**Background**

We sell coding kits online to parents, school clubs and small classes. We need a two-wheel scorpion robot that a child of eight or older builds from plates and blocks, then programs and drives. The claws and tail are fixed. Customers return kits when pieces arrive damaged, when a build will not hold together, or when one wrong connection kills the electronics.

**Goals**

- The robot drives straight at 0.15 m/s or more on a level floor and turns on the spot.
- It pushes with 1 N at its front.
- It climbs a 10° ramp nose first, and does not fall over when reversed at full speed.
- It reacts to a hand 50 mm from its tail.
- A child builds it with fingers and simple hand tools, takes it apart, and uses the same pieces for other models.

**Constraints**

- Volume: 20,000 kits a year.
- Built size: within 200 mm in each direction. Mass: 500 g at most, with cells.
- Supply: 6 V from AA cells (IEC LR6, bay 14.5 × 50.5 mm), about 3 W when driving.
- Programming: through the USB mini-B cables that customers already have (socket 7.7 × 3.9 mm).
- Use: indoors, on tables and smooth floors.
- Reversed cells, a stalled wheel or a plug in the wrong socket must do no lasting damage.
- Toy safety to EN 71-1 and EN IEC 62115. The cells are reached only with a tool, and the fastener stays on its cover.
- The kit ships unbuilt in a flat box 50 mm deep inside. It must survive a parcel drop from 1 m with nothing bent or loose.

The designer's answer:

## What the wheels must deliver

I plan for 420 g, or 4.1 N. Pushing 1 N up the 10° ramp, with 0.2 N of rolling drag, takes 1 + 4.1 × sin 10° + 0.2 = 1.9 N. On 37 mm tyres that is 1.9 × 18.5 / 2 = 18 mN m per wheel. I rate each drive at 40 mN m.

## One grid for every joint

Rebuilding calls for one pitch throughout. I take 12.5 mm, with 3 mm plates and 12.5 mm square blocks that can hold an M3 nut in each end. Thirteen pitches make the claw bar, and the robot is 162.5 mm wide.

Screws alone would make a slow build, and pegs alone would let the tail and claws pull off. I use pegs for most joints and 23 M3 screws where a joint is pulled.

A round peg must match the pitch as well as the hole. A 0.1% scatter in shrinkage over the 50 mm between a long block's end pegs is 0.05 mm, nearly the whole grip. So the pegs are oval: 3.46 mm across the row, in a 3.4 mm land, and 3.0 mm along it. They grip on two flanks and float along the row.

## Where the cells and the tail go

| Choice | Taken | Rejected | Why it loses |
|---|---|---|---|
| Cells | two cases of two, on the tail | low beside the chassis | 62.75 mm between claw bar and tyre; a case is 69 mm long |
| Tail | leaning 45° forward | upright | the same tail would stand about 216 mm high |
| Third support | roller | sliding foot | drags about 0.4 N, against 0.07 N |
| Stance | 7° nose down | level | the nose would lift at about 9.5° of ramp |
| Motor | along the robot | across it | 36.8 mm from end cap to shaft tip; half the chassis is 31.2 mm |

The cases on the tail put the centre of mass high, at an estimated 62 mm, and 16 mm ahead of the axle. That is the main compromise.

## Keeping the nose down

The roller stands 38 mm ahead of the axle and carries 4.1 × 16 / 38 = 1.7 N. It is 16 mm across and crowned, so it rolls ahead and slides sideways in a turn.

The nose lifts at atan(16 / 62) = 14° of ramp. On 10°, speeding up by over 9.8 × (16 × cos 10° − 62 × sin 10°) / 62 = 0.8 m/s² lifts it too, so the firmware must start the motors gently. On a hard reversal the robot rears about its axle and would balance at atan(16 / 43.5) = 20°. A fin under the rear of each gearbox touches the floor at 12°, 8° short of balance. Either shell can lie underneath, so both have the fin.

The 10° ramp limits the fins' length. Fins 1.3 mm longer would land at 9°, 1° too soon: at the ramp's foot, fins and roller would lift the wheels just off the floor, and a slow robot would stop there. As the wheels arrive, the robot has reared 10° and stands 3° nose up. The fins' ends are rounded to 3 mm, about a centre 27.5 mm behind the axle and 13.1 mm below it, so they clear the floor by 18.5 − 27.5 × sin 3° − 13.1 × cos 3° − 3 = 1.0 mm.

Pushing 1 N at the bar, 21 mm up, shifts 0.5 N from roller to wheels. They then carry 2.9 N and need a friction of about 0.35, which suits a soft tyre.

## Gearing inside half the chassis

Each gearmotor has a size 130 motor lying along the robot. An 8-tooth pinion drives a 32-tooth crown wheel, which turns the drive through 90°. Three 10:30 stages follow: 4 × 27 = 108:1. From 11,000 rpm this gives 102 rpm at the wheel, or 0.20 m/s unloaded. The same unit, turned over, serves the other side.

A stalled motor gives about 2.6 mN m. Times 108 that is 0.28 N m, and I count on 0.15 N m after gear losses. The last wheel then sees 0.15 / 0.0075 = 20 N at its teeth. Bending is 6 × 20 × 0.93 / (5 × 0.76²) = 39 MPa with 5 mm wide teeth. With the 2 mm of the earlier wheels it would be 97 MPa, beyond acetal, which yields near 65 MPa. At 0.25 N m the 5 mm teeth get there too. Lower losses or a child's twist could do that, so this torque must be measured, and a slip clutch added if it is reached.

The gears run on 1.5 mm steel pins and the output shaft in two plain bores in the shells. There is no slip clutch; a resettable fuse limits a long stall.

## Supply that forgives mistakes

Four cells in series give 6 V. At the rated torque each motor draws about 0.9 × 40 / 150 = 0.24 A, so the pair takes 2.9 W.

- **Reversed cell:** plastic lips beside each plus contact keep a flat cell end off it, and two MOSFETs block reversed supply.
- **Stall:** each motor has its own 0.35 A resettable fuse, behind a 1.5 A main fuse.
- **Wrong plug:** battery and motor plugs are the same type, white and red. A case plugged into a motor socket meets that motor's fuse.
- **Sensor plug:** it can go on backwards. Its supply wire is in the middle, so only signal and ground change places.

Eleven 1.3 mm leads come forward over the knee of the tail, through the 12.5 mm gap between its strips, to sockets in the rear half of the controller. The motor leads rise behind the chassis.

## How the pieces are made

At 20,000 kits, and up to five of a piece in each, moulds suit the plastic pieces. They also repeat the peg fit, which needs ground steel held to 0.01 mm.

| Pieces | Material | Process | What it asks of the shape |
|---|---|---|---|
| Plates and strips | ABS | injection moulding | holes flared from a 0.4 mm land; 0.35 mm relief in both faces |
| Blocks, brackets | ABS | injection moulding with slides | 1.2 mm block walls; pegs on the parting line |
| Gearbox shells, hubs, buttons, cases, sensor housing | ABS | injection moulding | draft; shells split through all axes |
| Controller cover and base | PC | injection moulding | 1.5 and 1.4 mm walls |
| Gears, skid, roller | acetal | injection moulding | gates kept off running faces |
| Tyres | TPE | injection moulding | stretched 1 mm onto the rim |
| Eye backs, domes | PS | injection moulding | dome welded on |
| Eye cards, pupils | PET film | die cutting | flat discs |
| Battery contacts | brass C260, nickel plated | stamping | pips and barbs in 0.3 mm sheet |
| Cell springs | spring steel, nickel plated | coiling | soldered to their contacts |
| Boards | FR4 | etched and soldered | clamped between posts |

Motors, pins, cells, switches, sockets, plugs, screws and nuts are bought.

## Building it in an order that hands can reach

The factory closes the gearmotors, controller, sensor and eyes, and fits the battery contacts, so gears, contacts and bare boards do not travel loose.

The child builds the tail and screws it to the chassis. The drives follow while the nose is open, because the front bracket nuts are reached from there. Then come the cross blocks, skid, deck, side plates, claws, face, cells and controller. The controller lifts off its four pegs for service, and each wheel comes off after one screw.

## Check against the brief

| Target | Verdict |
|---|---|
| Within 200 mm each way | met: about 164 long, 162.5 wide, 161 high |
| 500 g at most | 420 g estimated; to be weighed |
| 0.15 m/s | about 0.18 m/s expected on fresh cells while pushing 1 N; to be tested. Driving straight isn't shown: without encoders, the firmware must trim the two motors to match, or the drives need encoders |
| Turn on the spot | two separate drives; roller's side slip to be tested |
| Push 1 N | 11 mN m per wheel on the level, of 40 rated; grip to be tested |
| 10° ramp | nose lifts at 14° by estimate, but already at about 10° if it also pushes 1 N; at a sharp foot the claws' lower pegs touch before the roller does, and the fins clear the floor by 1 mm as the wheels arrive; to be tested, and if the pegs catch, they need a sloped shoe |
| Reversal | fins land at 12°, balance at 20°; to be tested |
| Hand at 50 mm | to be tested; the sensor looks up and back at about 52°, so it sees a hand above the tail, not an obstacle on the floor |
| 6 V, about 3 W | 6 V met; 2.9 W for the motors by estimate, to be tested |
| AA cells, USB mini-B | met: 14.5 mm cradles, and 55.5 mm from pip to plate, which leaves the spring 5 mm at a 50.5 mm cell; socket 7.7 × 3.9 mm |
| Build, rebuild, other models | common grid met; peg force, 12 to 14 N each by estimate, to be tested with children |
| Electrical mistakes | protection provided; to be tested |
| Toy safety | tool-opened lid with a captive screw; certification to be tested |
| Box 50 mm deep | met for the deepest unit, the gearmotor at 32.2 mm; packing layout to be tested |
| Parcel drop | to be tested |
| 20,000 a year | processes chosen for it; tooling not costed |

Weak spots that stay open:

- The tail stands on one screw and leans on the deck. Lifting the robot by the top of the tail strips loads that screw with about 4.1 × 57.5 / 6.25 = 38 N. The nut's seat and the chassis must be worked out for that, jerks included.
- Only colour tells the two-pin plugs apart. If a swap does damage, the motors need plugs of another pitch.
- Peg grip depends on unusually accurate moulds, and fades as ABS creeps and wears. It must be measured over repeated builds, and the moulds recut if it falls short.

design.py (build123d, millimetres) builds the pieces and their assembly, and ends with product, the parts list, where each made piece names the folder of its shop programs. Its other words: bodies: what moves as one, the first standing still; joins: how the copies of a body hold; joints: a tree, each at 0 in the pose drawn; holds_by: the pair that keeps a setting, or hand, or load; flexible: thin and springy; rattles: tumbles in a closed room; stops: copies that meet at the end of a range; couples: gears, screws, belts and cables; rolls: how it runs on the floor; cables: drawn only; order: each copy with the way it comes from, and how far; show: about six seconds of the product at work; along: threaded on before the wire is fixed; yearly: how many are made in a year; spec: the ratings, loads, sizes and flows of such a product; drives: what moves each axis. Part 1 of 2:

FILE: design.py
"""STEMbot scorpion: a two-wheel robot built from a plate-and-block coding kit.

x is the robot's left, y points to the tail, z is up. The front of the claw bar is y = 0.
Places are given with the chassis level; stance tips it about the axle onto the roller in its skid.
"""
import math
from functools import cache

from build123d import *


# ---- The kit's system
pitch = 12.5
half = pitch / 2
thick = 3  # every plate and strip
width = 12.4  # of a strip
hole_d, large_d = 3.4, 5.2
hole_land, hole_flare = 0.4, 0.15  # only the land grips a peg; the flat faces hold the joint square
lead_in = 0.3
peg_tight, hub_tight, pinion_tight = 0.06, 0.03, 0.05  # pegs and lands come from ground steel, which holds each within 0.01 as for building bricks
# Pegs are slightly oval: they bear on two flanks across the row, so that a child's fingers can rock a block in peg by peg,
# and are free along it, to take up the scatter of the pitch
oval_grip, oval_free = hole_d + peg_tight, hole_d - 0.4
ring_mouth_d, ring_mouth = 3.55, 2.1  # a block's ring grips only the end of a peg
plate_corner, plate_edge = 0.8, 0.3
relief_depth, relief_rim, relief_rib = 0.35, 0.8, 0.9
hexagon_flats, collar_wall, dimple_d = 9.6, 1.25, 5.8
draft_angle, shut_angle = 0.6, 3.5  # of walls, and of windows where the mould's halves shut on each other
cove = 0.6  # in the corners between walls and floors

# ---- Blocks and brackets
block_wall, block_web = 1.2, 1.6
ring_d, nub_length, notch_d, side_notch_d = 5.9, 7.6, 4, 5
end_boss, end_boss_width, end_notch = 2.9, 6.4, 1.7
nut_slot, nut_slot_width, tip_room = 2.55, 5.7, 8  # for an ISO 4032 M3 nut and the end of its screw
nut_grip, nut_rib, nut_floor = 5.42, 0.9, 4.4  # two ribs pinch the nut's flats, and a V floor stops it on the screw's axis
end_pocket_wall, end_pocket_depth = 1.1, 2.8
rib_gap, nut_cheek = 4.8, nut_slot_width / 2 + block_wall
bracket_leg, bracket_thick, bracket_pocket, bracket_corner = 15.4, 2.6, 9.2, 1.5  # an M3 x 8 ends flush with its nut

# ---- Fasteners: ISO 7045 M3 pan heads, ISO 4032 M3 nuts, tapping screws for plastics
screw_d, head_d, head_h = 3, 5.6, 2.4
nut_flats, nut_h = 5.5, 2.4
pilot_d, shank_clear, screw_boss_d, head_bore = 1.75, 2.4, 4.5, 4.6  # for 2.2 tapping screws
small_pilot_d, small_clear, small_boss_d, small_head_bore = 1.35, 1.9, 3.8, 3.4  # for 1.7 tapping screws

# ---- Wheels
tyre_d, tyre_width, tyre_grooves, groove_depth, groove_width = 37, 6.5, 60, 0.5, 0.8
rim_d, rim_wall, tyre_stretch = 28, 1.6, 1
flange_d, flange_thick = 30.6, 2
hub_face_x = 48.5
hub_boss_d, hub_boss_length, hub_dish_d, hub_dish_depth = 8, 13, 7, 1.6
hub_holes_r, hub_hole_d, hub_small_r, hub_small_d = 9.4, 2.3, 8.8, 1.3
journal_d, shaft_d, shaft_flats = 5, 4.6, 3.6
hub_play = 0.05  # only the flats grip, so that a child can push a wheel on and pull it off
hub_screw_seat, hub_web = 4.7, 1.2  # a screw deep in the hub holds it on its shaft
shaft_end_x = hub_face_x - hub_screw_seat - hub_web

# ---- Levels and stations of the chassis
axle_z = tyre_d / 2
bar_z = axle_z + pitch
chassis_z = bar_z + half + thick / 2
chassis_top = chassis_z + thick / 2
face_z = chassis_top + half
deck_top = face_z + half + thick
side_x = 2.5 * pitch  # inner face of the side and motor plates


def row(n):
    """y of the chassis's nth row of holes, counted from 0 at the nose."""
    return thick + half + n * pitch


axle_y = row(6)
skid_y = row(3) - 1.5  # under the rear cross block
roller_r, roller_w, roller_rim, roller_web = 8, 8, 2.4, 2  # it rolls ahead, and slides sideways on its crown in a turn
cheek_r, cheek_flare, fork_play, roller_pin_tight = 3.5, 15, 0.2, 0.04  # the skid's two cheeks, which grip the roller's pin
knurl_d, knurl_length, knurl_teeth = 1.6, 2, 12  # on that pin's last end: it bites into one cheek
rake = 7  # nose down, which puts the centre of mass 16 ahead of the axle
skid_arm = axle_y - skid_y
skid_drop = (axle_z - roller_r - skid_arm * math.sin(math.radians(rake))) / math.cos(math.radians(rake))  # of the roller's pin, below the axle
skid_stem = bar_z - half - axle_z + skid_drop

# ---- Tail
tail_lean = 45
knee_z = 94  # where the slope crosses the line of the root block
tail_slope, tail_overrun = 8, 15  # holes along the slope; the lowest lies this far past the knee
leg_holes, leg_front = 3, 4.6  # the leg that comes down to the root block, and its front edge from those holes
curve_holes, curve_step, tip_slope = 6, 16, 41
curve_r = half / math.sin(math.radians(curve_step / 2))

# ---- Eyes
eye_d, eye_back, eye_spigot, eye_card_d, eye_film = 16, 1.8, 0.6, 13.4, 0.4
dome_d, dome_h, dome_wall, dome_shoulder, pupil_d = 15.6, 4, 1, 1.8, 8.6

# ---- Gearmotor, about the wheel's axis: x as on the robot's left, shells parted at z = 0
module, backlash = 0.5, 0.06  # backlash comes off each tooth
motor_teeth, crown_teeth, pinion_teeth, wheel_teeth = 8, 32, 10, 30
motor_shift, shift = 0.4, 0.35
motor_tip_d, pinion_tip_d, root_radius = 5.2, 6.2, 0.2
crown_inner, crown_outer, crown_tip, crown_root, crown_disc = 7.9, 9.2, 1.65, 2.75, 1.5
crown_collar_d = 8.4  # takes the crown's thrust straight to the shells' partition
centres = module * (pinion_teeth + wheel_teeth) / 2 - 0.1  # the load parts the gears again by the play of their bores
gear_face, output_face, pinion_face, gear_collar, gear_hub_d = 2, 5, 5.5, 0.3, 3.6
thrust_gap, end_play = 0.08, 0.1  # at the crown gear's collar, and at the ends of the gears
gate_well_d, gate_well_depth, gate_well_r = 2, 0.4, 4.4  # a gate's stub stays below the running faces
pin_d, gear_bore, pin_end_x, long_pin, short_pin = 1.5, 1.65, 30.1, 24, 14
shell_wall, shell_inner_x, shell_step_x = 1.3, 0.5, 18.5
shell_front, shell_rear, gear_room_rear = -29.6, 31.5, 16.7
motor_room_h, gear_room_h = 11.5, 9.55
motor_x, motor_y = 9.5, 2.5  # the motor's axis and front face
motor_d, motor_flats, motor_length, motor_shaft_d, motor_shaft = 20.1, 15.1, 25, 2, 9.5  # size 130, FA-130 outline
motor_nose_d, motor_nose, motor_tail_d, motor_tail, tag_z = 6.15, 1.7, 10, 2.3, 7
crush_ribs, crush_rib_w, crush = (6, 22), 0.9, 0.02  # they pinch the can, which otherwise lies free of the walls
vents, vent_l, vent_w = (10, 14, 18), 10, 1.6
heel_y, heel_h, heel_r, heel_w, heel_foot = 27.5, 16.1, 3, 2, 21  # lands when the nose has reared 12 degrees: past the ramp's 10, and well short of the balance at 20
motor_pinion_y, motor_pinion_face = 0.6, 3.5
second_x = shell_step_x + 0.2  # back of the second gear
third_x = second_x + gear_face + 2 * gear_collar
output_x = third_x + gear_face + 2 * gear_collar
compound_length = gear_collar + gear_face + pinion_face
stub_d, stub_x, crown_hub_x = 3, 16.4, 9.2
stub_relief_d = 2.2  # in the shells, behind the gate in the stub's end
gearbox_screws = [(6.5, -23.8), (22.2, 11.8)]  # the front one is sunk, to clear the floor
gearbox_dowels, dowel_d = [(13, -25), (5.3, -4.9)], 1.5
wire_notch_y, wire_notch_h = motor_y + motor_length + motor_tail / 2, 4

# ---- Controller, from the middle of its underside
controller_y = row(4)
cover_w, cover_l, cover_wall, cover_corner = 53, 68.5, 1.5, 1.8
skirt_z, shoulder_z, crown_z = 2.2, 12.8, 16.3
roof_foot, roof_top = (25, -33, 21.5), (16.5, -22.5, 18.5)  # half width, front, rear
window_half, window_front, window_rear, window_depth, window_slope = 11, -7, 16, 3, 2
scoop_front, scoop_rear, scoop_y, scoop_slope = 7, 1.2, -22, 1.6
usb_x, usb_recess, usb_recess_depth = 16.2, (9.5, 22.8), 4
usb_w, usb_h, usb_l = 7.7, 3.9, 9.25  # USB mini-B
usb_wall_y = usb_recess_depth - cover_l / 2
usb_mouth_y = usb_wall_y + 0.7
scoop_end_y, scoop_end_r = -21, 1.6
side_grooves, front_grooves = (0.7, 14.3, 31), (-23.3, 0)
front_recesses, front_recess_depth = [(-20.4, -9.6, 12), (-11.3, -8.3, 9.7)], 0.5  # from x, to x, down to z
dish_at, dish_r, dish_depth = (-13, -26), 10, 0.4  # a round hollow in the front slope
board_z, board_thick = 5, 1.6
board_top = board_z + board_thick
board_inset, base_wall = cover_wall + 0.3, 1.4
board_screws = [(-20.6, -0.7), (20.6, -0.7), (-11.2, 28.4), (11.2, 28.4)]
usb_window_w, usb_window_top = usb_w + 1.5, board_top + usb_h + 0.2
sill_w, sill_z = usb_w + 0.6, (3, board_top - 0.2)  # a tongue of the base closes the wall under the socket
screw_seat_z = 3.2
base_pegs = [(x, y) for x in (-pitch, pitch) for y in (-2 * pitch, pitch)]
buttons = [(9.3, -15), (-9.3, -15)]
button_d, button_proud, button_flange_d, button_flange, button_travel = 10.8, 2, 12.4, 1, 0.25
tact_size, tact_body, tact_h, tact_plunger_d = 6, 3.5, 5, 3.5
button_play = 0.35  # under the cover, so that no tolerance holds a switch pressed
button_seat, button_top = (z - board_top - tact_h for z in (crown_z - cover_wall - button_play, crown_z + button_proud))
tact_legs = [(x, y) for x in (-3.25, 3.25) for y in (-2.25, 2.25)]
switch_y, switch_size, switch_travel, knob_size, knob_h = -27, (8.6, 4.3, 4.7), 2, 2, 8.7
switch_legs, switch_tabs = [(x, 0) for x in (-2, 0, 2)], [(-4.1, 0), (4.1, 0)]
socket_y = 24.2
battery_sockets, motor_sockets = [(19.3, socket_y), (-19.3, socket_y)], [(4.5, socket_y), (-4.5, socket_y)]
socket_size, plug_size, plug_top = (7.4, 5.75, 7), (5.8, 4.2, 9), 11.3  # JST XH header, two ways, and a long plug for it
socket_legs = [(-1.25, 0.5), (1.25, 0.5)]
ports = [(19.5, 10.7), (-19.5, 10.7), (19.5, -12), (-19.5, -12)]
port_pitch, port_base, port_plug_h = 2.54, 2.5, 14  # 0.1 inch header
port_legs = [(0, k * port_pitch) for k in (-1, 0, 1)]

# ---- Battery case: x up the tail, z out from the tail strip
case_l, case_w, case_h, case_corner, case_wall, case_seam = 69, 34, 18.5, 4, 1.2, 13.5
cell_d, cell_l, cell_y, cell_z = 14.3, 50.3, 7.8, case_h / 2  # IEC LR6, in a bay for 14.5 x 50.5
lid_screw_x, lid_seat = -27, 2.8
lead_notch_w, lead_notch_z = 1.1, 14.6  # each lead is wedged in a notch of the end wall, which the lid closes
# A captive M2 screw: its thread is wound once through the lid's narrower hole, and then runs in a brass insert
lid_screw_d, lid_screw_l, lid_thread_l, lid_neck_d, lid_head_d, lid_head_h = 2, 7, 3, 1.5, 3.2, 1.2
lid_hole_d, lid_sleeve_d, lid_sleeve_bore = 1.7, 4.6, 2.4
insert_d, insert_l, insert_boss_d = 3, 3, 5.4
insert_top = case_h - lid_seat - case_wall - lid_thread_l - 0.2  # the loosened screw clears it, so that the lid can slide
end_line_z, end_line_w = 7.8, 0.35  # a fine line across the middle of the end face
hook_x, hook_half, hook_slide = 31.7, 2.5, 1.3  # the lid's hook slides under a lip of the case
gable_top = case_h - case_wall - 0.15
lip_under = gable_top - case_wall
hook_top = lip_under - 0.15
contact_t, contact_w, contact_h, contact_corner = 0.3, 9.6, 12.4, 0.5
pip_d, pip_h = 2.8, 0.8  # meets a cell's plus cap, or centres a spring
barb_w, barb_l, barb_root, barb_rise = 2.4, 4.2, 1, 4.5  # lanced backward, it springs with 2 N or more against the rib and digs in
tab_w, tab_top, solder_hole, pilot_hole = 3.2, 15.6, (0, 14.2, 1.2), (3, 10.8, 1.6)  # holes: off the middle, height, diameter
contact_slot, contact_lip, contact_back, contact_back_w, buttress = 0.4, 1.3, 1.3, 4.4, 1.2
lip_gap = 6.4  # passes a plus cap; the lips stand 0.5 proud of the pip and hold off a reversed cell
sign_l, sign_w, sign_h, sign_x = 5, 1, 0.3, (-20.5, 22)  # plus and minus in the floor
spring_wire, spring_d, spring_coils, spring_free, spring_l = 0.5, 5.5, 4, 10, 5.2  # 4.6 to 6.2 N on a cell of 49.2 to 50.5
bay_high = hook_x - 1.1
bay_low = bay_high - (2 * contact_t + pip_h + cell_l + spring_l)
pip_y = cell_z - case_wall

# ---- Infrared sensor: x up the tail, z out from the spine
sensor_l, sensor_h, sensor_seam, sensor_wall = 3 * pitch - 0.1, 9.7, 5, 1.2
sensor_board, sensor_board_z = (34, 9.2, 1), 2.7
sensor_screws, sensor_seat = [(-8.5, 0), (14, 0)], 1.5
lenses, lens_d, shroud_bore, shroud_d = (2.5, 8), 3, 4.1, 6
lens_legs = [(0, -1.27), (0, 1.27)]
sensor_pads = [(-14.5, y) for y in (-2.8, 0, 2.8)]
wire_d = 1.3  # 26 AWG
lanes = (2.4, -0.5)  # x of the pairs of leads, between the tail strips


# ======== Features that many pieces share

def drafted(outline, z0, z1, taper=draft_angle, mode=Mode.ADD, blend=0):
    """Extrudes an outline from z0 to z1, up or down; its sides lean in by the draft on the way. blend rounds the narrow end's rim."""
    bodies = [Solid.extrude(face.moved(Location((0, 0, z0))), (0, 0, z1 - z0)) for face in outline.faces()]
    if taper:
        foot = Plane((0, 0, z0), z_dir=(0, 0, z1 - z0))
        bodies = [body.draft([f for f in body.faces() if abs(f.normal_at().Z) < 0.5], foot, taper) for body in bodies]
    if blend:
        bodies = [body.fillet(blend, body.edges().group_by(Axis.Z)[-((z1 - z0) * taper > 0)]) for body in bodies]
    add(bodies, mode=mode)


def oblong(x0, x1, y0, y1, r=0):
    with BuildSketch() as outline:
        with Locations(((x0 + x1) / 2, (y0 + y1) / 2)):
            Rectangle(abs(x1 - x0), abs(y1 - y0))
        if r:
            fillet(outline.vertices(), r)
    return outline.sketch


def slab(x0, x1, y0, y1, z0, z1, r=0, taper=draft_angle, mode=Mode.ADD, blend=0):
    """A drafted block, or pocket, with its full size at z0."""
    drafted(oblong(x0, x1, y0, y1, r), z0, z1, taper, mode, blend)


def boss(places, d, z0, z1, taper=draft_angle, mode=Mode.ADD):
    """Drafted round bosses, or cored holes, of diameter d at z0."""
    with BuildSketch() as outline:
        with Locations(*places):
            Circle(d / 2)
    drafted(outline.sketch, z0, z1, taper, mode)


def bore(places, d, z0, z1):
    boss(places, d, z0, z1, 0, Mode.SUBTRACT)


def rod(start, way, d, length, tip=0, mode=Mode.ADD):
    """A round pin or cross hole from start along way; tip is its lead-in chamfer."""
    with BuildPart() as pin:
        Cylinder(d / 2, length, align=(Align.CENTER, Align.CENTER, Align.MIN))
        if tip:
            chamfer(pin.edges().sort_by(Axis.Z)[-1], tip)
    add(Plane(start, z_dir=way) * pin.part, mode=mode)


def oval_peg(start, way, length, free):
    """A peg that grips across its width, and can shift in its hole in the free direction."""
    with BuildPart() as pin:
        with BuildSketch():
            Ellipse(oval_grip / 2, oval_free / 2, rotation=90)
        extrude(amount=length)
        chamfer(pin.edges().sort_by(Axis.Z)[-1], lead_in)
    add(Plane(start, x_dir=free, z_dir=way) * pin.part)


def turned(profile, mode=Mode.ADD):
    """Revolves a profile of (radius, z) about z."""
    with BuildSketch(Plane.XZ) as section:
        with BuildLine():
            Polyline(*profile, close=True)
        make_face()
    revolve(section.sketch, Axis.Z, mode=mode)


def polar(r, degrees):
    return r * math.cos(math.radians(degrees)), r * math.sin(math.radians(degrees))


def spaced(n):
    """n places a pitch apart, about the middle."""
    return [(k - (n - 1) / 2) * pitch for k in range(n)]


@cache
def kit_hole(d):
    """The room of a hole through a plate: a land in the middle, flared toward both mouths."""
    r, z, land = d / 2, thick / 2, hole_land / 2
    with BuildPart() as room:
        turned([(0, -z), (r + hole_flare, -z), (r, -land), (r, land), (r + hole_flare, z), (0, z)])
    return room.part


# ======== Plates and strips

def plate(outline, field, holes, large=(), dimples=(), between=()):
    """A kit plate with its relief in both faces.

    holes are (x, y, turn of the hexagon round it); field is the face inside the rim;
    dimples are the round hollows between the rows of a wide plate, between the holes in them.
    """
    frames = [Location((x, y, 0), (0, 0, turn)) for x, y, turn in holes]
    small = [(x, y) for x, y, _ in holes if (x, y) not in large] + list(between)
    with BuildSketch() as relief:
        if dimples:
            with Locations(*dimples):
                Circle(dimple_d / 2)
        else:
            add(field)
            with Locations(*frames):
                RegularPolygon(hexagon_flats / 2 + relief_rib, 6, major_radius=False, mode=Mode.SUBTRACT)
        with Locations(*frames):
            RegularPolygon(hexagon_flats / 2, 6, major_radius=False)
        add(field, mode=Mode.INTERSECT)
        with Locations(*[(x, y) for x, y, _ in holes]):
            Circle(hole_d / 2 + collar_wall, mode=Mode.SUBTRACT)
        if large:
            with Locations(*large):
                Circle(large_d / 2 + collar_wall, mode=Mode.SUBTRACT)
    hollows = [face for face in relief.faces() if face.area > 1.5]
    with BuildPart() as part:
        extrude(outline, thick / 2, both=True)
        fillet(part.edges().group_by(Axis.Z)[0] + part.edges().group_by(Axis.Z)[-1], plate_edge)
        add([Pos(x, y) * kit_hole(d) for places, d in ((small, hole_d), (large, large_d)) for x, y in places], mode=Mode.SUBTRACT)
        extrude([Pos(Z=z) * face for face in hollows for z in (thick / 2 - relief_depth, -thick / 2)], relief_depth, dir=(0, 0, 1), mode=Mode.SUBTRACT)
    return part.part


def cornered(corners):
    """The outline of a plate with these corners, and the field inside its rim."""
    with BuildSketch() as outline:
        Polygon(*corners, align=None)
        fillet(outline.vertices(), plate_corner)
    with BuildSketch() as field:
        Polygon(*corners, align=None)
        offset(amount=-relief_rim, kind=Kind.INTERSECTION)
    return outline.sketch, field.sketch


def grid_plate(columns, rows, large=(), turn=0):
    x, y = (spaced(n)[-1] + width / 2 for n in (columns, rows))
    holes = [(u, v, turn) for u in spaced(columns) for v in spaced(rows)]
    dimples = [(u, v) for u in spaced(columns + 1) for v in spaced(rows + 1) if rows > 1 and (abs(u) < x or abs(v) < y)]
    between = [(u, v) for u in spaced(columns - 1) for v in spaced(rows - 1)]
    return plate(*cornered([(-x, -y), (x, -y), (x, y), (-x, y)]), holes, large, dimples, between)


def make_claw_bar():
    return grid_plate(13, 1, large=[(0, 0)])


def make_face_strip():
    return grid_plate(5, 1)


def make_sting():
    return grid_plate(3, 1)


def make_side_plate():
    return grid_plate(3, 3, large=[(pitch, 0)], turn=90)


def make_motor_plate():
    return grid_plate(5, 2, large=[(0, -half)])


def make_chassis():
    return grid_plate(5, 9)


def make_deck():
    return grid_plate(3, 8)


def make_claw_plate():
    """An L of three holes each way, about its corner hole; turned over for the other claw."""
    w, end = width / 2, 2 * pitch + width / 2
    holes = [(k * pitch, 0, 0) for k in range(3)] + [(0, k * pitch, 90) for k in (1, 2)]
    return plate(*cornered([(-w, -w), (end, -w), (end, w), (w, w), (w, end), (-w, end)]), holes, large=[(pitch, 0)])


def make_tail_strip():
    """A straight run along x from its lowest hole, with a leg at 135 degrees that stands upright on the robot."""
    w, end = width / 2, (tail_slope - 1) * pitch + width / 2
    down, back = Vector(polar(1, 270 - tail_lean)), Vector(polar(1, 180 - tail_lean))
    lowest = Vector(tail_overrun, 0) + down * (knee_z - face_z)
    toe, rear = lowest + down * w - back * leg_front, lowest + down * w + back * w
    knee, heel = toe - down * ((toe.Y + w) / down.Y), rear - down * ((rear.X + w) / down.X)
    holes = [(k * pitch, 0, 0) for k in range(tail_slope)]
    holes += [(p.X, p.Y, 90 - tail_lean) for p in (lowest - down * k * pitch for k in range(leg_holes))]
    return plate(*cornered([(-w, w), heel, rear, toe, knee, (end, -w), (end, w)]), holes)


def make_curved_plate():
    """About the centre of its arc, symmetric to y."""
    angles = [90 + s / pitch * curve_step for s in spaced(curve_holes)]
    arc = Edge.make_three_point_arc(*(polar(curve_r, a) for a in (angles[0], 90, angles[-1])))
    with BuildSketch() as outline:
        SlotArc(arc, width)
    with BuildSketch() as field:
        SlotArc(arc, width - 2 * relief_rim)
    return plate(outline.sketch, field.sketch, [(*polar(curve_r, a), a + 90) for a in angles])


# ======== Blocks, brackets, skid

def block(n):
    """n pitches along x: pegs along y, rings along z, and a screw hole with a nut's T pocket in each end."""
    end, inner, floor = n * half, half - block_wall, block_web / 2
    rings, ends = [(x, 0) for x in spaced(n - 1)], [Rotation(0, 0, a) for a in (0, 180)]
    stations = [Location((x, 0, 0), (0, 0, a)) for x in spaced(n) for a in (0, 180)]
    seat, slot = end - end_boss, nut_slot_width / 2
    vee = nut_flats / math.sqrt(3) + 0.05
    shoulder = vee - slot * math.tan(math.radians(30))
    with BuildPart() as nut_seat:
        with BuildSketch(Plane.YZ.offset(seat - nut_slot)):
            Polygon((-nut_cheek, -shoulder), (-nut_cheek, -nut_floor), (nut_cheek, -nut_floor), (nut_cheek, -shoulder),
                    (slot, -shoulder), (0, -vee), (-slot, -shoulder), align=None)
        extrude(amount=nut_slot + 0.3)
        slab(seat - nut_slot, end, -nut_cheek, nut_cheek, -floor, -nut_floor, taper=shut_angle, mode=Mode.INTERSECT)
        with BuildSketch(Plane.YZ.offset(seat - (nut_h + nut_rib) / 2)):
            Polygon((nut_grip / 2, -shoulder - 0.5), (slot + 0.3, -shoulder - 0.5), (slot + 0.3, nut_flats / 2), (slot, nut_flats / 2), (nut_grip / 2, nut_rib), align=None)
            mirror(about=Plane.YZ)
        extrude(amount=nut_rib)
    with BuildSketch() as pocket:
        Rectangle(2 * (end - block_wall), 2 * inner)
        with Locations(*stations):
            add(oblong(-block_wall / 2, block_wall / 2, rib_gap / 2, half), mode=Mode.SUBTRACT)
        with Locations(*ends):
            add(oblong(seat, end, -end_boss_width / 2, end_boss_width / 2), mode=Mode.SUBTRACT)
        fillet([v for v in pocket.vertices() if abs(v.Y) > inner - 0.01 or abs(v.X) > seat + 0.01], cove + 0.1)
        with Locations(*rings):
            Circle(ring_d / 2, mode=Mode.SUBTRACT)
            Rectangle(nub_length, block_wall, mode=Mode.SUBTRACT)
    with BuildPart() as part:
        slab(-end, end, -half, half, 0, half, r=0.4)
        drafted(pocket.sketch, floor, half, -draft_angle, Mode.SUBTRACT, blend=cove - 0.1)
        with Locations(*rings):
            for s in (1, -1):
                rod((0, s * (inner - 1), half), (0, s, 0), side_notch_d, half, mode=Mode.SUBTRACT)
        boss(rings, ring_mouth_d, half, half - ring_mouth, mode=Mode.SUBTRACT)
        boss(rings, hole_d, half - ring_mouth, 0, mode=Mode.SUBTRACT)
        with Locations(*ends):
            w = end_pocket_wall
            slab(seat + w, end - w, w - end_boss_width / 2, end_boss_width / 2 - w, half, half - end_pocket_depth, mode=Mode.SUBTRACT)
            rod((end - end_notch, 0, half), (1, 0, 0), notch_d, pitch, mode=Mode.SUBTRACT)
            slab(seat - nut_slot, seat, -nut_slot_width / 2, nut_slot_width / 2, 0, floor + cove, taper=0, mode=Mode.SUBTRACT)
            for s in (1, -1):
                slab(end - half, seat + 1, s * nut_slot_width / 2, s * nut_cheek, floor, nut_flats / 2)
            slab(end - tip_room, seat, -hole_d / 2, hole_d / 2, 0, floor, taper=0, mode=Mode.SUBTRACT)
        mirror(about=Plane.XY)
        with Locations(*ends):
            add(nut_seat.part)
            rod((seat - 0.5, 0, 0), (1, 0, 0), hole_d, pitch, mode=Mode.SUBTRACT)
        for x in spaced(n):
            for s in (1, -1):
                oval_peg((x, s * (half - 0.5), 0), (0, s, 0), thick + 0.4, (1, 0, 0))
    return part.part


def make_short_block():
    return block(2)


def make_middle_block():
    return block(3)


def make_long_block():
    return block(5)


def make_bracket():
    """About the edge where the outer faces of the two plates would meet; the legs run to -x and -y."""
    t, end, reach, inner = bracket_thick, -bracket_leg, thick + half, 0.1 - thick
    with BuildPart() as part:
        with BuildSketch() as section:
            Polygon((end, 0), (inner, 0), (inner, inner), (0, inner), (0, end), (t, end), (t, 0), (0, t), (end, t), align=None)
        drafted(section.sketch, 0, width / 2)
        top = part.edges().group_by(Axis.Z)[-1]
        fillet([top.sort_by(Axis.X)[0], top.sort_by(Axis.Y)[0]], bracket_corner)
        slab(0, t, 0, t, 0, bracket_pocket / 2, taper=0, mode=Mode.SUBTRACT)
        mirror(about=Plane.XY)
        rod((-reach, -1, 0), (0, 1, 0), hole_d, 2 * t, mode=Mode.SUBTRACT)
        rod((-1, -reach, 0), (1, 0, 0), hole_d, 2 * t, mode=Mode.SUBTRACT)
    return part.part


def make_skid():
    """A fork for the roller, under a foot that takes five pegs of the cross blocks and lies against them at z = 0"""
    front, rear = row(2) - skid_y, row(3) - skid_y
    inner, outer, d = roller_w / 2 + gear_collar + fork_play / 2, short_pin / 2, pin_d - roller_pin_tight
    u, v = polar(cheek_r, -cheek_flare)
    root = u + (skid_stem - thick - v) * math.tan(math.radians(cheek_flare))
    with BuildPart() as cheek:
        with BuildSketch(Plane.YZ):
            Polygon((-root, -thick), (-u, v - skid_stem), (u, v - skid_stem), (root, -thick), align=None)
            with Locations((0, -skid_stem)):
                Circle(cheek_r)
        extrude(amount=pitch)
        slab(inner, outer, -pitch, pitch, -thick, -skid_stem - roller_r, mode=Mode.INTERSECT)
        rod((0, 0, -skid_stem), (1, 0, 0), d, pitch, mode=Mode.SUBTRACT)
        chamfer(cheek.faces().sort_by(Axis.X)[-1].inner_wires()[0].edges(), lead_in)
        mirror(about=Plane.YZ)
    with BuildPart() as part:
        for z in (0, -thick):
            slab(-pitch - width / 2, pitch + width / 2, front - width / 2, rear + width / 2, -thick / 2, z, r=2)
        add(cheek.part)
        fillet([e for e in part.edges().filter_by(Axis.Y).filter_by_position(Axis.Z, -thick - 0.01, 0.01 - thick) if abs(e.center().X) < pitch], cove)
        with Locations((0, front, -thick / 2), *[(x, y, -thick / 2) for x in (-pitch, pitch) for y in (front, rear)]):
            add(kit_hole(hole_d), mode=Mode.SUBTRACT)
        with Locations((0, rear, -thick / 2)):  # clears the sixth peg
            add(kit_hole(large_d), mode=Mode.SUBTRACT)
    return part.part


def make_roller():
    """Crowned, and cored from one side; along z about its middle"""
    face, end, floor = roller_w / 2, roller_w / 2 + gear_collar, roller_web - roller_w / 2
    with BuildPart() as part:
        Sphere(roller_r)
        Cylinder(roller_r + 1, roller_w, mode=Mode.INTERSECT)
        with BuildSketch() as hollow:
            Circle(roller_r - roller_rim)
        drafted(hollow.sketch, face, floor, mode=Mode.SUBTRACT, blend=cove)
        boss([(0, 0)], gear_hub_d, end, floor, -draft_angle)
        boss([(0, 0)], gear_hub_d, -face, -end, taper=0)
        bore([(0, 0)], gear_bore, -end, end)
        bore([(gate_well_r, 0)], gate_well_d, -face, gate_well_depth - face)
    return part.part


# ======== Eyes, along z from the face strip

def make_eye_back():
    with BuildPart() as part:
        boss([(0, 0)], eye_d, 0, eye_back, taper=0)
        boss([(0, 0)], eye_card_d + 0.1, eye_back, eye_back + eye_spigot, taper=0)
        oval_peg((0, 0, 0), (0, 0, -1), thick - 0.1, (1, 0, 0))
        boss([(0, 0)], 1.4, eye_back + eye_spigot, -1.5, mode=Mode.SUBTRACT)
    return part.part


def make_eye_card():
    with BuildPart() as part:
        boss([(0, 0)], eye_card_d, 0, eye_film, taper=0)
    return part.part


def make_pupil():
    with BuildPart() as part:
        boss([(0, 0)], pupil_d, 0, eye_film, taper=0)
    return part.part


def dome_form(inset):
    with BuildPart() as form:
        boss([(0, 0)], dome_d - 2 * inset, 0, dome_h - inset, taper=1)
        fillet(form.edges().sort_by(Axis.Z)[-1], dome_shoulder - inset)
    return form.part


def make_eye_dome():
    """Moulded, as the shop cannot trim a formed film dome round"""
    with BuildPart() as part:
        add(dome_form(0))
        add(dome_form(dome_wall), mode=Mode.SUBTRACT)
    return part.part


# ======== Wheels, along z with the hub's outer face at z = 0

def flatted(d, flats):
    with BuildSketch() as outline:
        Circle(d / 2)
        Rectangle(d + 1, flats, mode=Mode.INTERSECT)
    return outline.sketch


def make_hub():
    seat, step = shaft_end_x - hub_face_x, -hub_dish_depth - 1.4
    with BuildPart() as part:
        boss([(0, 0)], flange_d, -flange_thick, 0, taper=0)
        fillet(part.edges().sort_by(Axis.Z)[-1], 0.8)
        boss([(0, 0)], rim_d, -flange_thick, -flange_thick - tyre_width)
        boss([(0, 0)], rim_d - 2 * rim_wall, -flange_thick, -flange_thick - tyre_width, -1.5, Mode.SUBTRACT)
        boss([(0, 0)], hub_dish_d + 2.6, -flange_thick, step)
        boss([(0, 0)], hub_boss_d, step, -hub_boss_length)
        boss([(0, 0)], hub_dish_d, 0, -hub_dish_depth, 10, Mode.SUBTRACT)
        bore([(0, 0)], small_head_bore, 0, -hub_screw_seat)
        bore([(0, 0)], small_clear, 0, seat)
        drafted(flatted(shaft_d + hub_play, shaft_flats - hub_tight), -hub_boss_length, seat, mode=Mode.SUBTRACT)
        turned([(0, 1 - hub_boss_length), (shaft_flats / 2 - 0.2, 1 - hub_boss_length), (shaft_d / 2 + 0.3, -hub_boss_length), (0, -hub_boss_length)], Mode.SUBTRACT)
        bore([polar(hub_holes_r, a) for a in range(0, 360, 60)], hub_hole_d, 0, -flange_thick)
        bore([polar(hub_small_r, a) for a in (30, 210)], hub_small_d, 0, -flange_thick)
    return part.part


def make_tyre():
    with BuildPart() as part:
        Cylinder(tyre_d / 2, tyre_width)
        fillet(part.edges().filter_by(GeomType.CIRCLE), 0.6)
        Cylinder((rim_d - tyre_stretch) / 2, tyre_width, mode=Mode.SUBTRACT)
        with PolarLocations(tyre_d / 2, tyre_grooves, start_angle=180 / tyre_grooves):
            Box(2 * groove_depth, groove_width, tyre_width, mode=Mode.SUBTRACT)
    return part.part


# ======== Gears, along z; wheels have a tooth on +x, pinions a gap

def half_tooth(teeth, moved, r):
    """Half the angle, in degrees, that a 20 degree involute tooth fills at radius r."""
    involute, alpha = lambda a: math.tan(a) - a, math.radians(20)
    pitch_r = module * teeth / 2
    tooth = module * (math.pi / 2 + 2 * moved * math.tan(alpha)) - backlash
    return math.degrees(tooth / (2 * pitch_r) + involute(alpha) - involute(math.acos(min(pitch_r * math.cos(alpha) / r, 1))))


def toothed(teeth, moved, tip_d=0, gap_on_x=False, blend=root_radius):
    pitch_r, step = module * teeth / 2, 360 / teeth
    root, tip = pitch_r + module * (moved - 1.25), tip_d / 2 or pitch_r + module * (moved + 1)
    foot = max(root + 0.05, pitch_r * math.cos(math.radians(20)))
    radii, edges = (foot, (foot + tip) / 2, tip), []
    for k in range(teeth):
        a = (k + gap_on_x / 2) * step
        up, down = ([polar(r, a + s * half_tooth(teeth, moved, r)) for r in radii] for s in (-1, 1))
        spread = half_tooth(teeth, moved, foot)
        before, after, onward = (polar(root, b) for b in (a - spread, a + spread, a + step - spread))
        edges += [Edge.make_line(before, up[0]), Edge.make_three_point_arc(*up), Edge.make_line(up[2], down[2]),
                  Edge.make_three_point_arc(*down[::-1]), Edge.make_line(down[0], after), Edge.make_line(after, onward)]
    face = Face(Wire(edges))
    return face.fillet_2d(blend, [v for v in face.vertices() if math.hypot(v.X, v.Y) < root + 0.01]) if blend else face


def crown_section(r):
    """A crown tooth at radius r: the rack that rolls on the motor's pinion there. z = 0 is the motor's axis."""
    rolling = r * motor_teeth / crown_teeth
    slope = math.tan(math.acos(module * motor_teeth / 2 * math.cos(math.radians(20)) / rolling))
    flank = rolling * math.radians(180 / motor_teeth - half_tooth(motor_teeth, motor_shift, rolling)) - backlash / 2
    tip, root = ((flank + (z - rolling) * slope, z) for z in (crown_tip, crown_root))
    return Face(Wire.make_polygon([(r, -root[0], root[1]), (r, -tip[0], tip[1]), (r, *tip), (r, *root)]))


def make_motor_pinion():
    with BuildPart() as part:
        extrude(toothed(motor_teeth, motor_shift, motor_tip_d, gap_on_x=True, blend=0), motor_pinion_face)
        bore([(0, 0)], motor_shaft_d - pinion_tight, 0, motor_pinion_face)
    return part.part


def make_crown_gear():
    back, collar, end = crown_root + crown_disc, shell_step_x - shell_wall - thrust_gap - motor_x, third_x - end_play - motor_x
    with BuildPart() as tooth:
        loft([crown_section(crown_inner), crown_section(crown_outer)], ruled=True)
    with BuildPart() as part:
        boss([(0, 0)], 2 * crown_outer + 0.3, crown_root, back, taper=0)
        with PolarLocations(0, crown_teeth):
            add(tooth.part)
        boss([(0, 0)], gear_hub_d, crown_root, crown_hub_x - motor_x)
        boss([(0, 0)], crown_collar_d, back, collar)
        drafted(toothed(pinion_teeth, shift, pinion_tip_d, gap_on_x=True), collar, end, taper=0)
        bore([(0, 0)], gear_bore, crown_hub_x - motor_x, end)
    return part.part


def make_compound_gear():
    step = gear_collar + gear_face
    with BuildPart() as part:
        boss([(0, 0)], gear_hub_d, 0, gear_collar, taper=0)
        drafted(toothed(wheel_teeth, -shift), gear_collar, step, taper=0)
        drafted(toothed(pinion_teeth, shift, pinion_tip_d, gap_on_x=True), step, step + pinion_face, taper=0)
        bore([(0, 0)], gear_bore, 0, step + pinion_face)
        bore([(gate_well_r, 0)], gate_well_d, gear_collar, gear_collar + gate_well_depth)
    return part.part


def make_output_gear():
    """The last wheel with its stub and its flatted shaft; z = 0 is the wheel's back."""
    thrust, neck, seat, end = (x - output_x for x in (side_x - shell_wall - 0.2, side_x - 0.25, hub_face_x - hub_boss_length, shaft_end_x))
    with BuildPart() as part:
        drafted(toothed(wheel_teeth, -shift), 0, output_face, taper=0)
        turned([(3.2, output_face), (3.3, 1.8), (5.1, 1.8), (5.2, output_face)], Mode.SUBTRACT)
        boss([(0, 0)], stub_d + 0.15, 0, stub_x - output_x)
        bore([(0, 0)], gate_well_d, stub_x - output_x, stub_x - output_x + gate_well_depth)
        boss([(0, 0)], journal_d + 1.2, output_face, thrust, 2)
        boss([(0, 0)], journal_d, thrust, neck)
        boss([(0, 0)], shaft_d + 0.14, neck, seat)
        drafted(flatted(shaft_d, shaft_flats), seat, end)
        chamfer(part.edges().group_by(Axis.Z)[-1], lead_in)
        boss([(0, 0)], small_pilot_d, end, 1.5, 0.5, mode=Mode.SUBTRACT)
    return part.part


# ======== Gearbox shells and motor

def shell_form(way):
    """The outside of the shell above (1) or below (-1) the parting."""
    with BuildPart() as form:
        slab(shell_inner_x, shell_step_x, shell_front, shell_rear, 0, way * motor_room_h, r=1.5)
        slab(motor_x, side_x, shell_front, gear_room_rear, 0, way * gear_room_h, r=1.5)
        if way > 0:
            boss(gearbox_screws[:1], head_bore, motor_room_h, gear_room_h, mode=Mode.SUBTRACT)
    return form.part


def heel(way):
    """A fin at the rear of each shell, as either may lie underneath."""
    with BuildPart() as fin:
        with BuildSketch(Plane.YZ.offset(motor_x)):
            with Locations((heel_y, way * (heel_h - heel_r))):
                Circle(heel_r)
            root = way * (motor_room_h - 0.5)
            Polygon((heel_foot, root), (heel_y + heel_r + 0.3, root), *[(heel_y + u, way * (heel_h - heel_r + v)) for u, v in (polar(heel_r, 5), polar(heel_r, 145))], align=None)
        extrude(amount=heel_w, both=True)
        slab(motor_x - heel_w / 2, motor_x + heel_w / 2, 0, shell_rear, root, way * (heel_h + 1), mode=Mode.INTERSECT)
    return fin.part


def lead_notch(way):
    """The room through the motor's wall, which wedges a lead."""
    with BuildPart() as room:
        slab(shell_step_x - shell_wall - 0.5, shell_step_x + 0.6, wire_notch_y - 0.75, wire_notch_y + 0.75, 0, way * wire_notch_h, taper=shut_angle)
    return room.part


def shell(way):
    """Walls, bulkheads, half bearings, vents and the nut's pocket, which both shells have."""
    w, pin_a, pin_b = shell_wall, -centres, -2 * centres
    inner, parted, outer = shell_inner_x + w, shell_step_x - w, side_x - w
    deep, shallow = way * (motor_room_h - w), way * (gear_room_h - w)
    nut_x, nut_y = outer - nut_slot, nut_slot_width / 2
    with BuildPart() as part:
        add(shell_form(way))
        add(heel(way))
        slab(inner, parted, motor_y - 0.1, shell_rear - w, 0, deep, r=cove + 0.2, mode=Mode.SUBTRACT, blend=cove)
        slab(inner, parted, shell_front + w, motor_y - 0.1 - w, 0, deep, r=cove + 0.2, mode=Mode.SUBTRACT, blend=cove)
        slab(shell_step_x, outer, shell_front + w, gear_room_rear - w, 0, shallow, r=cove + 0.2, mode=Mode.SUBTRACT, blend=cove)
        for x0, x1, y, floor in [(5, crown_hub_x - end_play, pin_a, deep), (14.9, parted + 0.5, pin_b, deep),
                                 (third_x + compound_length + end_play, outer + 0.5, pin_a, shallow),
                                 (second_x + compound_length + end_play, outer + 0.5, pin_b, shallow)]:
            slab(x0, x1, y - 1.8, y + 1.8, floor, 0)
        for y in crush_ribs:
            slab(motor_x - 3, motor_x + 3, y - crush_rib_w / 2, y + crush_rib_w / 2, deep, way * (motor_d / 2 - crush), taper=0)
        for y in vents:
            slab(motor_x - vent_l / 2, motor_x + vent_l / 2, y - vent_w / 2, y + vent_w / 2, deep, way * motor_room_h, r=0.7, mode=Mode.SUBTRACT)
        slab(stub_x - w, parted + 0.5, -2.8, motor_y - 0.6, deep, 0)
        slab(nut_x - w, outer + 0.5, pitch - nut_y - w, gear_room_rear - 0.5, shallow, 0)
        slab(nut_x, outer, pitch - nut_y, pitch + nut_y, 0, way * 3.3, taper=0, mode=Mode.SUBTRACT)
        slab(nut_x + 0.4, outer - 0.4, pitch - 1.8, pitch + 1.8, 0, shallow, mode=Mode.SUBTRACT)
        for at, floor in zip(gearbox_screws, (deep, shallow)):
            boss([at], screw_boss_d + 0.2, floor, 0)
        boss(gearbox_dowels, dowel_d + 2.3, deep, 0)
        for y in (-pitch, -2 * pitch):
            rod((side_x - 0.5, y, 0), (1, 0, 0), hole_d - 0.1, 2.3, tip=lead_in)
        split(bisect_by=Plane.XY, keep=Keep.TOP if way > 0 else Keep.BOTTOM)
        for start, d, length in [((pin_end_x - long_pin - 0.1, pin_a), pin_d + 0.04, long_pin + 0.2),
                                 ((pin_end_x - short_pin - 0.1, pin_b), pin_d + 0.04, short_pin + 0.2),
                                 ((parted - 1, pin_a), pinion_tip_d + 0.6, w + 2),
                                 ((stub_x - 0.1, 0), stub_d + 0.22, 3),
                                 ((stub_x - w - 0.5, 0), stub_relief_d, w + 1),
                                 ((outer - 1, 0), journal_d + 0.2, w + 2),
                                 ((nut_x - w - 0.1, pitch), hole_d, 6)]:
            rod((*start, 0), (1, 0, 0), d, length, mode=Mode.SUBTRACT)
        rod((motor_x, 0, 0), (0, 1, 0), motor_nose_d + 0.06, motor_y, mode=Mode.SUBTRACT)
        rod((motor_x, shell_rear, 0), (0, -1, 0), motor_shaft_d + 1, w + 0.5, mode=Mode.SUBTRACT)  # frees the shaft's rear end
        add(lead_notch(way), mode=Mode.SUBTRACT)
    return part.part


def make_lower_shell():
    with BuildPart() as part:
        add(shell(-1))
        boss(gearbox_screws, pilot_d, 0, -7.8, mode=Mode.SUBTRACT)
        boss(gearbox_dowels, dowel_d + 0.12, 0, -6, mode=Mode.SUBTRACT)
    return part.part


def make_upper_shell():
    with BuildPart() as part:
        add(shell(1))
        boss(gearbox_screws[:1], head_bore + 2.4, motor_room_h - shell_wall, gear_room_h - shell_wall)
        boss(gearbox_screws[:1], head_bore, motor_room_h, gear_room_h, mode=Mode.SUBTRACT)
        boss(gearbox_screws, shank_clear + 0.1, 0, gear_room_h, mode=Mode.SUBTRACT)
        for x, y in gearbox_dowels:
            rod((x, y, 0), (0, 0, -1), dowel_d, 2.5, tip=lead_in)
    return part.part


def make_motor():
    """Can, end cap and tags of a 130 motor; the shaft points to +z from the front face."""
    with BuildPart() as part:
        drafted(flatted(motor_d, motor_flats), 0, -motor_length, taper=0)
        fillet(part.edges().group_by(Axis.Z)[-1], 1)
        boss([(0, 0)], motor_nose_d, 0, motor_nose, taper=0)
        boss([(0, 0)], motor_tail_d, -motor_length, -motor_length - motor_tail, taper=0)
        for x in (-tag_z, tag_z):
            slab(x - 1, x + 1, -0.2, 0.2, -motor_length, -motor_length - 1.8, taper=0)
        bore([(0, 0)], 13.4, -3, -18)
        bore([(0, 0)], motor_shaft_d + 0.06, motor_nose, -motor_length - 1)
    return part.part


def make_rotor():
    with BuildPart() as part:
        boss([(0, 0)], motor_shaft_d, motor_shaft, -motor_length - 0.9, taper=0)
        boss([(0, 0)], 12.6, -3.1, -17.9, taper=0)
    return part.part


def gear_pin(length):
    with BuildPart() as part:
        Cylinder(pin_d / 2, length, align=(Align.CENTER, Align.CENTER, Align.MIN))
        chamfer(part.edges().filter_by(GeomType.CIRCLE), 0.15)
    return part.part


def make_roller_pin():
    with BuildPart() as part:
        add(gear_pin(short_pin))
        with BuildSketch(Plane.XY.offset(short_pin - 0.2)):
            with PolarLocations(knurl_d / 2 - 0.15, knurl_teeth):
                RegularPolygon(0.15, 4)
        extrude(amount=-knurl_length)
    return part.part


# ======== Controller

@cache
def controller_plan(inset):
    """The outline, with the recess for the USB plug; the corner post beside it is solid."""
    x, y = cover_w / 2 - inset, cover_l / 2 - inset
    with BuildSketch() as plan:
        add(oblong(-x, x, -y, y, max(cover_corner - inset, cove + 0.2)))
        add(oblong(usb_recess[0] - inset, cover_w if inset else usb_recess[1], -cover_l, usb_recess_depth - y, 1), mode=Mode.SUBTRACT)
    return plan.sketch


def sloped(lower, z0, upper, z1, mode=Mode.ADD):
    """A body with flat slopes between two outlines of four corners."""
    loft([Face(Wire.make_polygon([(x, y, z) for x, y in corners])) for corners, z in ((lower, z0), (upper, z1))], ruled=True, mode=mode)


def wedge(front_half, front, rear_half, rear):
    return [(-front_half, front), (front_half, front), (rear_half, rear), (-rear_half, rear)]


def cover_form(wall=0):
    """The cover's outside, or with wall the room in it: a hipped roof with a sunken window and the switch's scoop."""
    shoulder, crown, s = shoulder_z - wall, crown_z - wall, 0.4 * wall
    blend = cove if wall == cover_wall else 0
    foot, top = (wedge(x - g, front + g, x - g, rear - g) for (x, front, rear), g in ((roof_foot, s + 1.5 * blend), (roof_top, s)))
    window = lambda g: wedge(window_half + g, window_front - g, window_half + g, window_rear + g)
    scoop = lambda g: wedge(scoop_front + g, -cover_l / 2 - 1, scoop_rear + g, scoop_y + g)
    with BuildPart() as form:
        sloped(foot, shoulder, top, crown)
        drafted(controller_plan(wall + 1.2 * blend), skirt_z, crown_z, mode=Mode.INTERSECT)
        drafted(controller_plan(wall), skirt_z, shoulder, blend=blend)
        sloped(window(s - window_slope), crown - window_depth, window(s), crown, Mode.SUBTRACT)
        sloped(scoop(1.5 * s), shoulder, scoop(1.5 * s + scoop_slope), crown, Mode.SUBTRACT)
        with Locations((0, scoop_end_y, shoulder)):
            r = scoop_end_r + 1.5 * s
            Cone(r, r + scoop_slope, crown - shoulder, align=(Align.CENTER, Align.CENTER, Align.MIN), mode=Mode.SUBTRACT)
        if blend:
            fillet(form.edges().group_by(Axis.Z)[-1], blend)
        if not wall:
            fillet(form.edges().filter_by_position(Axis.Z, crown - window_depth - 0.01, crown - window_depth + 0.01).filter_by(Plane.XY), cove)
            for x0, x1, z in front_recesses:
                slab(x0, x1, -cover_l / 2 - 1, front_recess_depth - cover_l / 2, z, crown_z, taper=-draft_angle, mode=Mode.SUBTRACT)
            slope = Vector(0, roof_top[1] - roof_foot[1], crown - shoulder)
            spot_on_slope = Vector(dish_at[0], roof_foot[1], shoulder) + slope * ((dish_at[1] - roof_foot[1]) / slope.Y)
            with Locations(spot_on_slope + slope.normalized().rotate(Axis.X, 90) * (dish_r - dish_depth)):
                Sphere(dish_r, mode=Mode.SUBTRACT)
            with Locations(*[(s * cover_w / 2, y) for s in (1, -1) for y in side_grooves], *[(x, -cover_l / 2) for x in front_grooves]):
                slab(-0.45, 0.45, -0.45, 0.45, skirt_z, crown_z, taper=-draft_angle, mode=Mode.SUBTRACT)
    return form.part


def usb_window():
    """The room through the cover's wall, open at the skirt so that the socket comes in with the board."""
    with BuildPart() as room:
        slab(usb_x - usb_window_w / 2, usb_x + usb_window_w / 2, usb_wall_y - 1.5, usb_wall_y + 2.5, skirt_z, usb_window_top, taper=shut_angle)
    return room.part


def make_cover():
    with BuildPart() as part:
        add(cover_form())
        add(cover_form(cover_wall), mode=Mode.SUBTRACT)
        with BuildPart(mode=Mode.PRIVATE) as posts:
            boss(board_screws, screw_boss_d, board_top, crown_z, -draft_angle)
            add(cover_form(cover_wall / 2), mode=Mode.INTERSECT)
        add(posts.part)
        boss(board_screws, pilot_d, board_top, shoulder_z - 1, mode=Mode.SUBTRACT)
        bore(buttons, button_d + 0.4, board_top, crown_z)
        slab(-4.7, 4.7, switch_y - 2.6, switch_y + 2.6, board_top, board_top + switch_size[2] + 0.25, r=0.4, taper=0, mode=Mode.SUBTRACT)
        slab(-2.4, 2.4, switch_y - 1.4, switch_y + 1.4, board_top, crown_z, r=0.4, taper=0, mode=Mode.SUBTRACT)
        with Locations(*ports):
            slab(-1.6, 1.6, -4.2, 4.2, board_top, crown_z, r=0.4, taper=0, mode=Mode.SUBTRACT)
        for x0, x1 in [(x, x) for x, _ in battery_sockets] + [(motor_sockets[1][0], motor_sockets[0][0])]:
            slab(x0 - 3.9, x1 + 3.9, socket_y - 3.1, socket_y + 3.1, shoulder_z - cover_wall, crown_z, r=0.3, taper=0, mode=Mode.SUBTRACT)
        add(usb_window(), mode=Mode.SUBTRACT)
    return part.part


def base_form():
    with BuildPart() as form:
        drafted(controller_plan(board_inset - 0.1), board_z, 0)
        boss(board_screws, head_bore, 0, screw_seat_z, mode=Mode.SUBTRACT)
    return form.part

def make_base():
    with BuildPart() as part:
        add(base_form())
        drafted(controller_plan(board_inset - 0.1 + base_wall), board_z, base_wall, mode=Mode.SUBTRACT, blend=cove)
        for z, back in zip(sill_z, (board_inset + 0.3, board_inset - 0.3)):
            slab(usb_x - sill_w / 2, usb_x + sill_w / 2, usb_wall_y + 0.1, usb_wall_y + back, board_z, z)
        boss(board_screws, 6.8, base_wall, board_z)
        boss(board_screws, head_bore, 0, screw_seat_z, mode=Mode.SUBTRACT)
        bore(board_screws, shank_clear, 0, board_z)
        boss([(0, buttons[0][1])], 3, base_wall, board_z)
        for at, opposite in zip(base_pegs, base_pegs[::-1]):
            oval_peg((*at, 0), (0, 0, -1), thick - 0.1, Vector(at) - Vector(opposite))
    return part.part


def about(places, legs):
    return [(x + u, y + v) for x, y in places for u, v in legs]


def make_main_board():
    with BuildPart() as part:
        drafted(controller_plan(board_inset), 0, board_thick, taper=0)
        bore(board_screws, shank_clear, 0, board_thick)
        bore(about(buttons, tact_legs), 1.1, 0, board_thick)
        bore(about(battery_sockets + motor_sockets, socket_legs) + about(ports, port_legs), 1, 0, board_thick)
        bore(about([(0, switch_y)], switch_legs), 0.8, 0, board_thick)
        bore(about([(0, switch_y)], switch_tabs), 1.5, 0, board_thick)
    return part.part


def make_button():
    """z = 0 is the top of the switch's plunger."""
    seat, top = button_seat, button_top
    with BuildPart() as part:
        boss([(0, 0)], button_d, seat, top)
        fillet(part.edges().sort_by(Axis.Z)[-1], 0.5)
        boss([(0, 0)], button_flange_d, seat, seat - button_flange, taper=0)
        boss([(0, 0)], button_d - 2.4, seat - button_flange, top - 1.4, mode=Mode.SUBTRACT)
        boss([(0, 0)], 2.4, top - 1.4, 0)
    return part.part


def make_tact_switch():
    with BuildPart() as part:
        slab(-tact_size / 2, tact_size / 2, -tact_size / 2, tact_size / 2, 0, tact_body, r=0.3, taper=0)
        boss(tact_legs, 0.7, 1.5, -3.2, taper=0)
        bore([(0, 0)], tact_plunger_d + 0.1, tact_body, 1.5 - button_travel)
    return part.part


def make_plunger():
    with BuildPart() as part:
        boss([(0, 0)], tact_plunger_d, 1.5, tact_h, taper=0)
    return part.part


def make_power_switch():
    x, y, z = switch_size
    slot = (knob_size + switch_travel) / 2
    with BuildPart() as part:
        slab(-x / 2, x / 2, -y / 2, y / 2, 0, z, taper=0)
        slab(-slot, slot, -knob_size / 2 - 0.05, knob_size / 2 + 0.05, z, 1, taper=0, mode=Mode.SUBTRACT)
        boss(switch_legs, 0.6, 0, -3.2, taper=0)
        with Locations(*switch_tabs):
            slab(-0.2, 0.2, -0.6, 0.6, 0, -3.2, taper=0)
    return part.part


def make_switch_knob():
    with BuildPart() as part:
        slab(-knob_size / 2, knob_size / 2, -knob_size / 2, knob_size / 2, 1.05, knob_h, r=0.3, taper=0)
    return part.part


def make_usb_socket():
    """The mouth is at y = 0 and faces -y."""
    shell_of = lambda g: [(s * (x - g), z) for s in (1, -1) for x, z in [(3.3, g), (3.3, 1.3), (usb_w / 2, 1.9), (usb_w / 2, usb_h - g)][::s]]
    with BuildPart() as part:
        with BuildSketch(Plane.XZ):
            Polygon(*shell_of(0), align=None)
        extrude(amount=-usb_l)
        with BuildSketch(Plane.XZ):
            Polygon(*shell_of(0.4), align=None)
        extrude(amount=-6, mode=Mode.SUBTRACT)
        slab(-2.5, 2.5, 1, 6.5, 1.7, 2.9, taper=0)
    return part.part


def make_socket():
    (x, y, z), (u, v, w) = socket_size, plug_size
    with BuildPart() as part:
        slab(-x / 2, x / 2, -y / 2, y / 2, 0, z, taper=0)
        slab(-u / 2, u / 2, -v / 2, v / 2, z, plug_top - w, taper=0, mode=Mode.SUBTRACT)
        slab(-0.6, 0.6, 0, y, z, plug_top - w, taper=0, mode=Mode.SUBTRACT)
        boss(socket_legs, 0.7, z - 0.7, -3.2, taper=0)
    return part.part


def make_plug():
    u, v, w = plug_size
    with BuildPart() as part:
        slab(-u / 2, u / 2, -v / 2, v / 2, plug_top, plug_top - w, taper=0)
        slab(-u / 2 - 0.7, u / 2 + 0.7, -v / 2, v / 2, plug_top, plug_top - 0.8, taper=0)
        slab(-0.5, 0.5, 0, v / 2 + 0.6, plug_top - 1.5, plug_top - w, taper=0)
        bore(socket_legs, 0.7, 0, socket_size[2])
        bore(socket_legs, wire_d + 0.4, plug_top, plug_top - 1.5)
    return part.part


def make_port():
    with BuildPart() as part:
        slab(-port_pitch / 2, port_pitch / 2, -1.5 * port_pitch, 1.5 * port_pitch, 0, port_base, r=0.3, taper=0)
        boss(port_legs, 0.7, port_base + 5.5, -3, taper=0)
    return part.part


def make_sensor_plug():
    top = port_base + port_plug_h
    with BuildPart() as part:
        slab(-port_pitch / 2, port_pitch / 2, -1.5 * port_pitch, 1.5 * port_pitch, port_base, top, r=0.2, taper=0)
        bore(port_legs, 0.7, port_base, port_base + 6)
        bore(port_legs, wire_d + 0.4, top, top - 1.5)
    return part.part


# ======== Battery cases

def case_bar(inset, x0, x1, mode=Mode.ADD):
    """The case's round-cornered section from x0 to x1."""
    section = oblong(inset - case_w / 2, case_w / 2 - inset, inset, case_h - inset, case_corner - inset)
    extrude(Plane.YZ.offset(x0) * section, x1 - x0, mode=mode)


def case_form(inset=0):
    """The tub below the seam, or with inset the room in it."""
    x, y = case_l / 2 - inset, case_w / 2 - inset
    with BuildPart() as form:
        slab(-x, x, -y, y, case_seam, inset)
        fillet(form.edges().group_by(Axis.Z)[0].filter_by(Axis.X), case_corner - inset)
        if inset == case_wall:
            fillet([e for k in (0, -1) for e in form.faces().sort_by(Axis.X)[k].edges() if e.center().Z < case_seam - 1], cove)
    return form.part


def behind_lip():
    """What lies between the lip's leaning front and the case's end."""
    foot = hook_x - lip_under * math.tan(math.radians(shut_angle - 0.5))
    with BuildPart() as zone:
        slab(foot, case_l, -case_w / 2, case_w / 2, 0, case_h, taper=shut_angle - 0.5)
    return zone.part


def lip_window():
    """The room under the lip, open through the floor."""
    with BuildPart() as room:
        slab(bay_high, case_l / 2 - 1.35, -hook_half - 0.6, hook_half + 0.6, 0, lip_under)
        add(behind_lip(), mode=Mode.INTERSECT)
    return room.part


def make_battery_case():
    w, end, edge = case_wall, case_l / 2, contact_w / 2 + 0.1
    with BuildPart() as part:
        add(case_form())
        add(case_form(w), mode=Mode.SUBTRACT)
        with BuildPart(mode=Mode.PRIVATE) as gables:
            for s in (1, -1):
                slab(s * end, s * (end - w), -case_w / 2, case_w / 2, case_seam, case_h)
            case_bar(case_h - gable_top, -end, end, Mode.INTERSECT)
        add(gables.part)
        with BuildPart(mode=Mode.PRIVATE) as seam:
            case_bar(w - 0.1, end - 0.4, end + 1)
            case_bar(w + 0.25, end - 0.4, end + 1, Mode.SUBTRACT)
        add(seam.part, mode=Mode.SUBTRACT)
        slab(end - 0.4, end + 1, -end_line_w / 2, end_line_w / 2, end_line_z, case_h, taper=0, mode=Mode.SUBTRACT)
        # Cradles for the cells, and staggered ribs that hold the contacts
        with BuildPart(mode=Mode.PRIVATE) as ribs:
            for x in (-16, 16):
                slab(x - 0.55, x + 0.55, -case_w / 2, case_w / 2, 0, 5.5)
            for y in (-cell_y, cell_y):
                rod((-20, y, cell_z), (1, 0, 0), 14.5, 40, mode=Mode.SUBTRACT)
            for back, s in ((bay_low, 1), (bay_high, -1)):
                lip, front = back + s * contact_slot, back + s * (contact_slot + contact_lip)
                slab(lip, front, lip_gap / 2 - cell_y, cell_y - lip_gap / 2, 0, insert_top)
                for k in (1, -1):
                    slab(back, back - s * contact_back, k * cell_y - contact_back_w / 2, k * cell_y + contact_back_w / 2, 0, case_seam - w)
                    slab(back - s * 0.5, -s * end, k * cell_y - buttress / 2, k * cell_y + buttress / 2, 0, cell_z + 1, taper=0.5)
                    slab(lip, front, k * (cell_y + lip_gap / 2), k * case_w / 2, 0, case_seam)
                    slab(back - s * 0.3, front, k * (cell_y + edge), k * case_w / 2, 0, case_seam)
            slab(bay_low - 0.3, bay_low + 1, edge - cell_y, cell_y - edge, 0, insert_top)
            add(case_form(w / 2), mode=Mode.INTERSECT)
        add(ribs.part)
        for x, plus_y in zip(sign_x, (cell_y, -cell_y)):
            for y in (cell_y, -cell_y):
                slab(x - sign_w / 2, x + sign_w / 2, y - sign_l / 2, y + sign_l / 2, w, w + sign_h, taper=0)
            slab(x - sign_l / 2, x + sign_l / 2, plus_y - sign_w / 2, plus_y + sign_w / 2, w, w + sign_h, taper=0)
        boss([(lid_screw_x, 0)], insert_boss_d, insert_top, w, -draft_angle)
        with BuildPart(mode=Mode.PRIVATE) as lip:
            slab(bay_high, end - 0.5, -hook_half - 2, hook_half + 2, w, gable_top)
            add(behind_lip(), mode=Mode.INTERSECT)
        add(lip.part)
        add(lip_window(), mode=Mode.SUBTRACT)
        bore([(lid_screw_x, 0)], insert_d, insert_top, insert_top - insert_l - 1)
        boss([(lid_screw_x, 0)], lid_sleeve_bore, insert_top, 2 * w, mode=Mode.SUBTRACT)
        for y in (cell_y, -cell_y):
            slab(-end - 1, w + 1 - end, y - lead_notch_w / 2, y + lead_notch_w / 2, lead_notch_z, case_h, taper=-shut_angle, mode=Mode.SUBTRACT)
        bore([(half, 0)], hole_d, 0, w)
        oval_peg((-half, 0, 0), (0, 0, -1), thick - 0.1, (1, 0, 0))
    return part.part


def lid_form():
    with BuildPart() as form:
        case_bar(0, -case_l / 2, case_l / 2)
        slab(-case_l / 2, case_l / 2, -case_w, case_w, case_seam, case_h + 1, taper=shut_angle, mode=Mode.INTERSECT)
        bore([(lid_screw_x, 0)], small_head_bore, case_h, case_h - lid_seat)
    return form.part
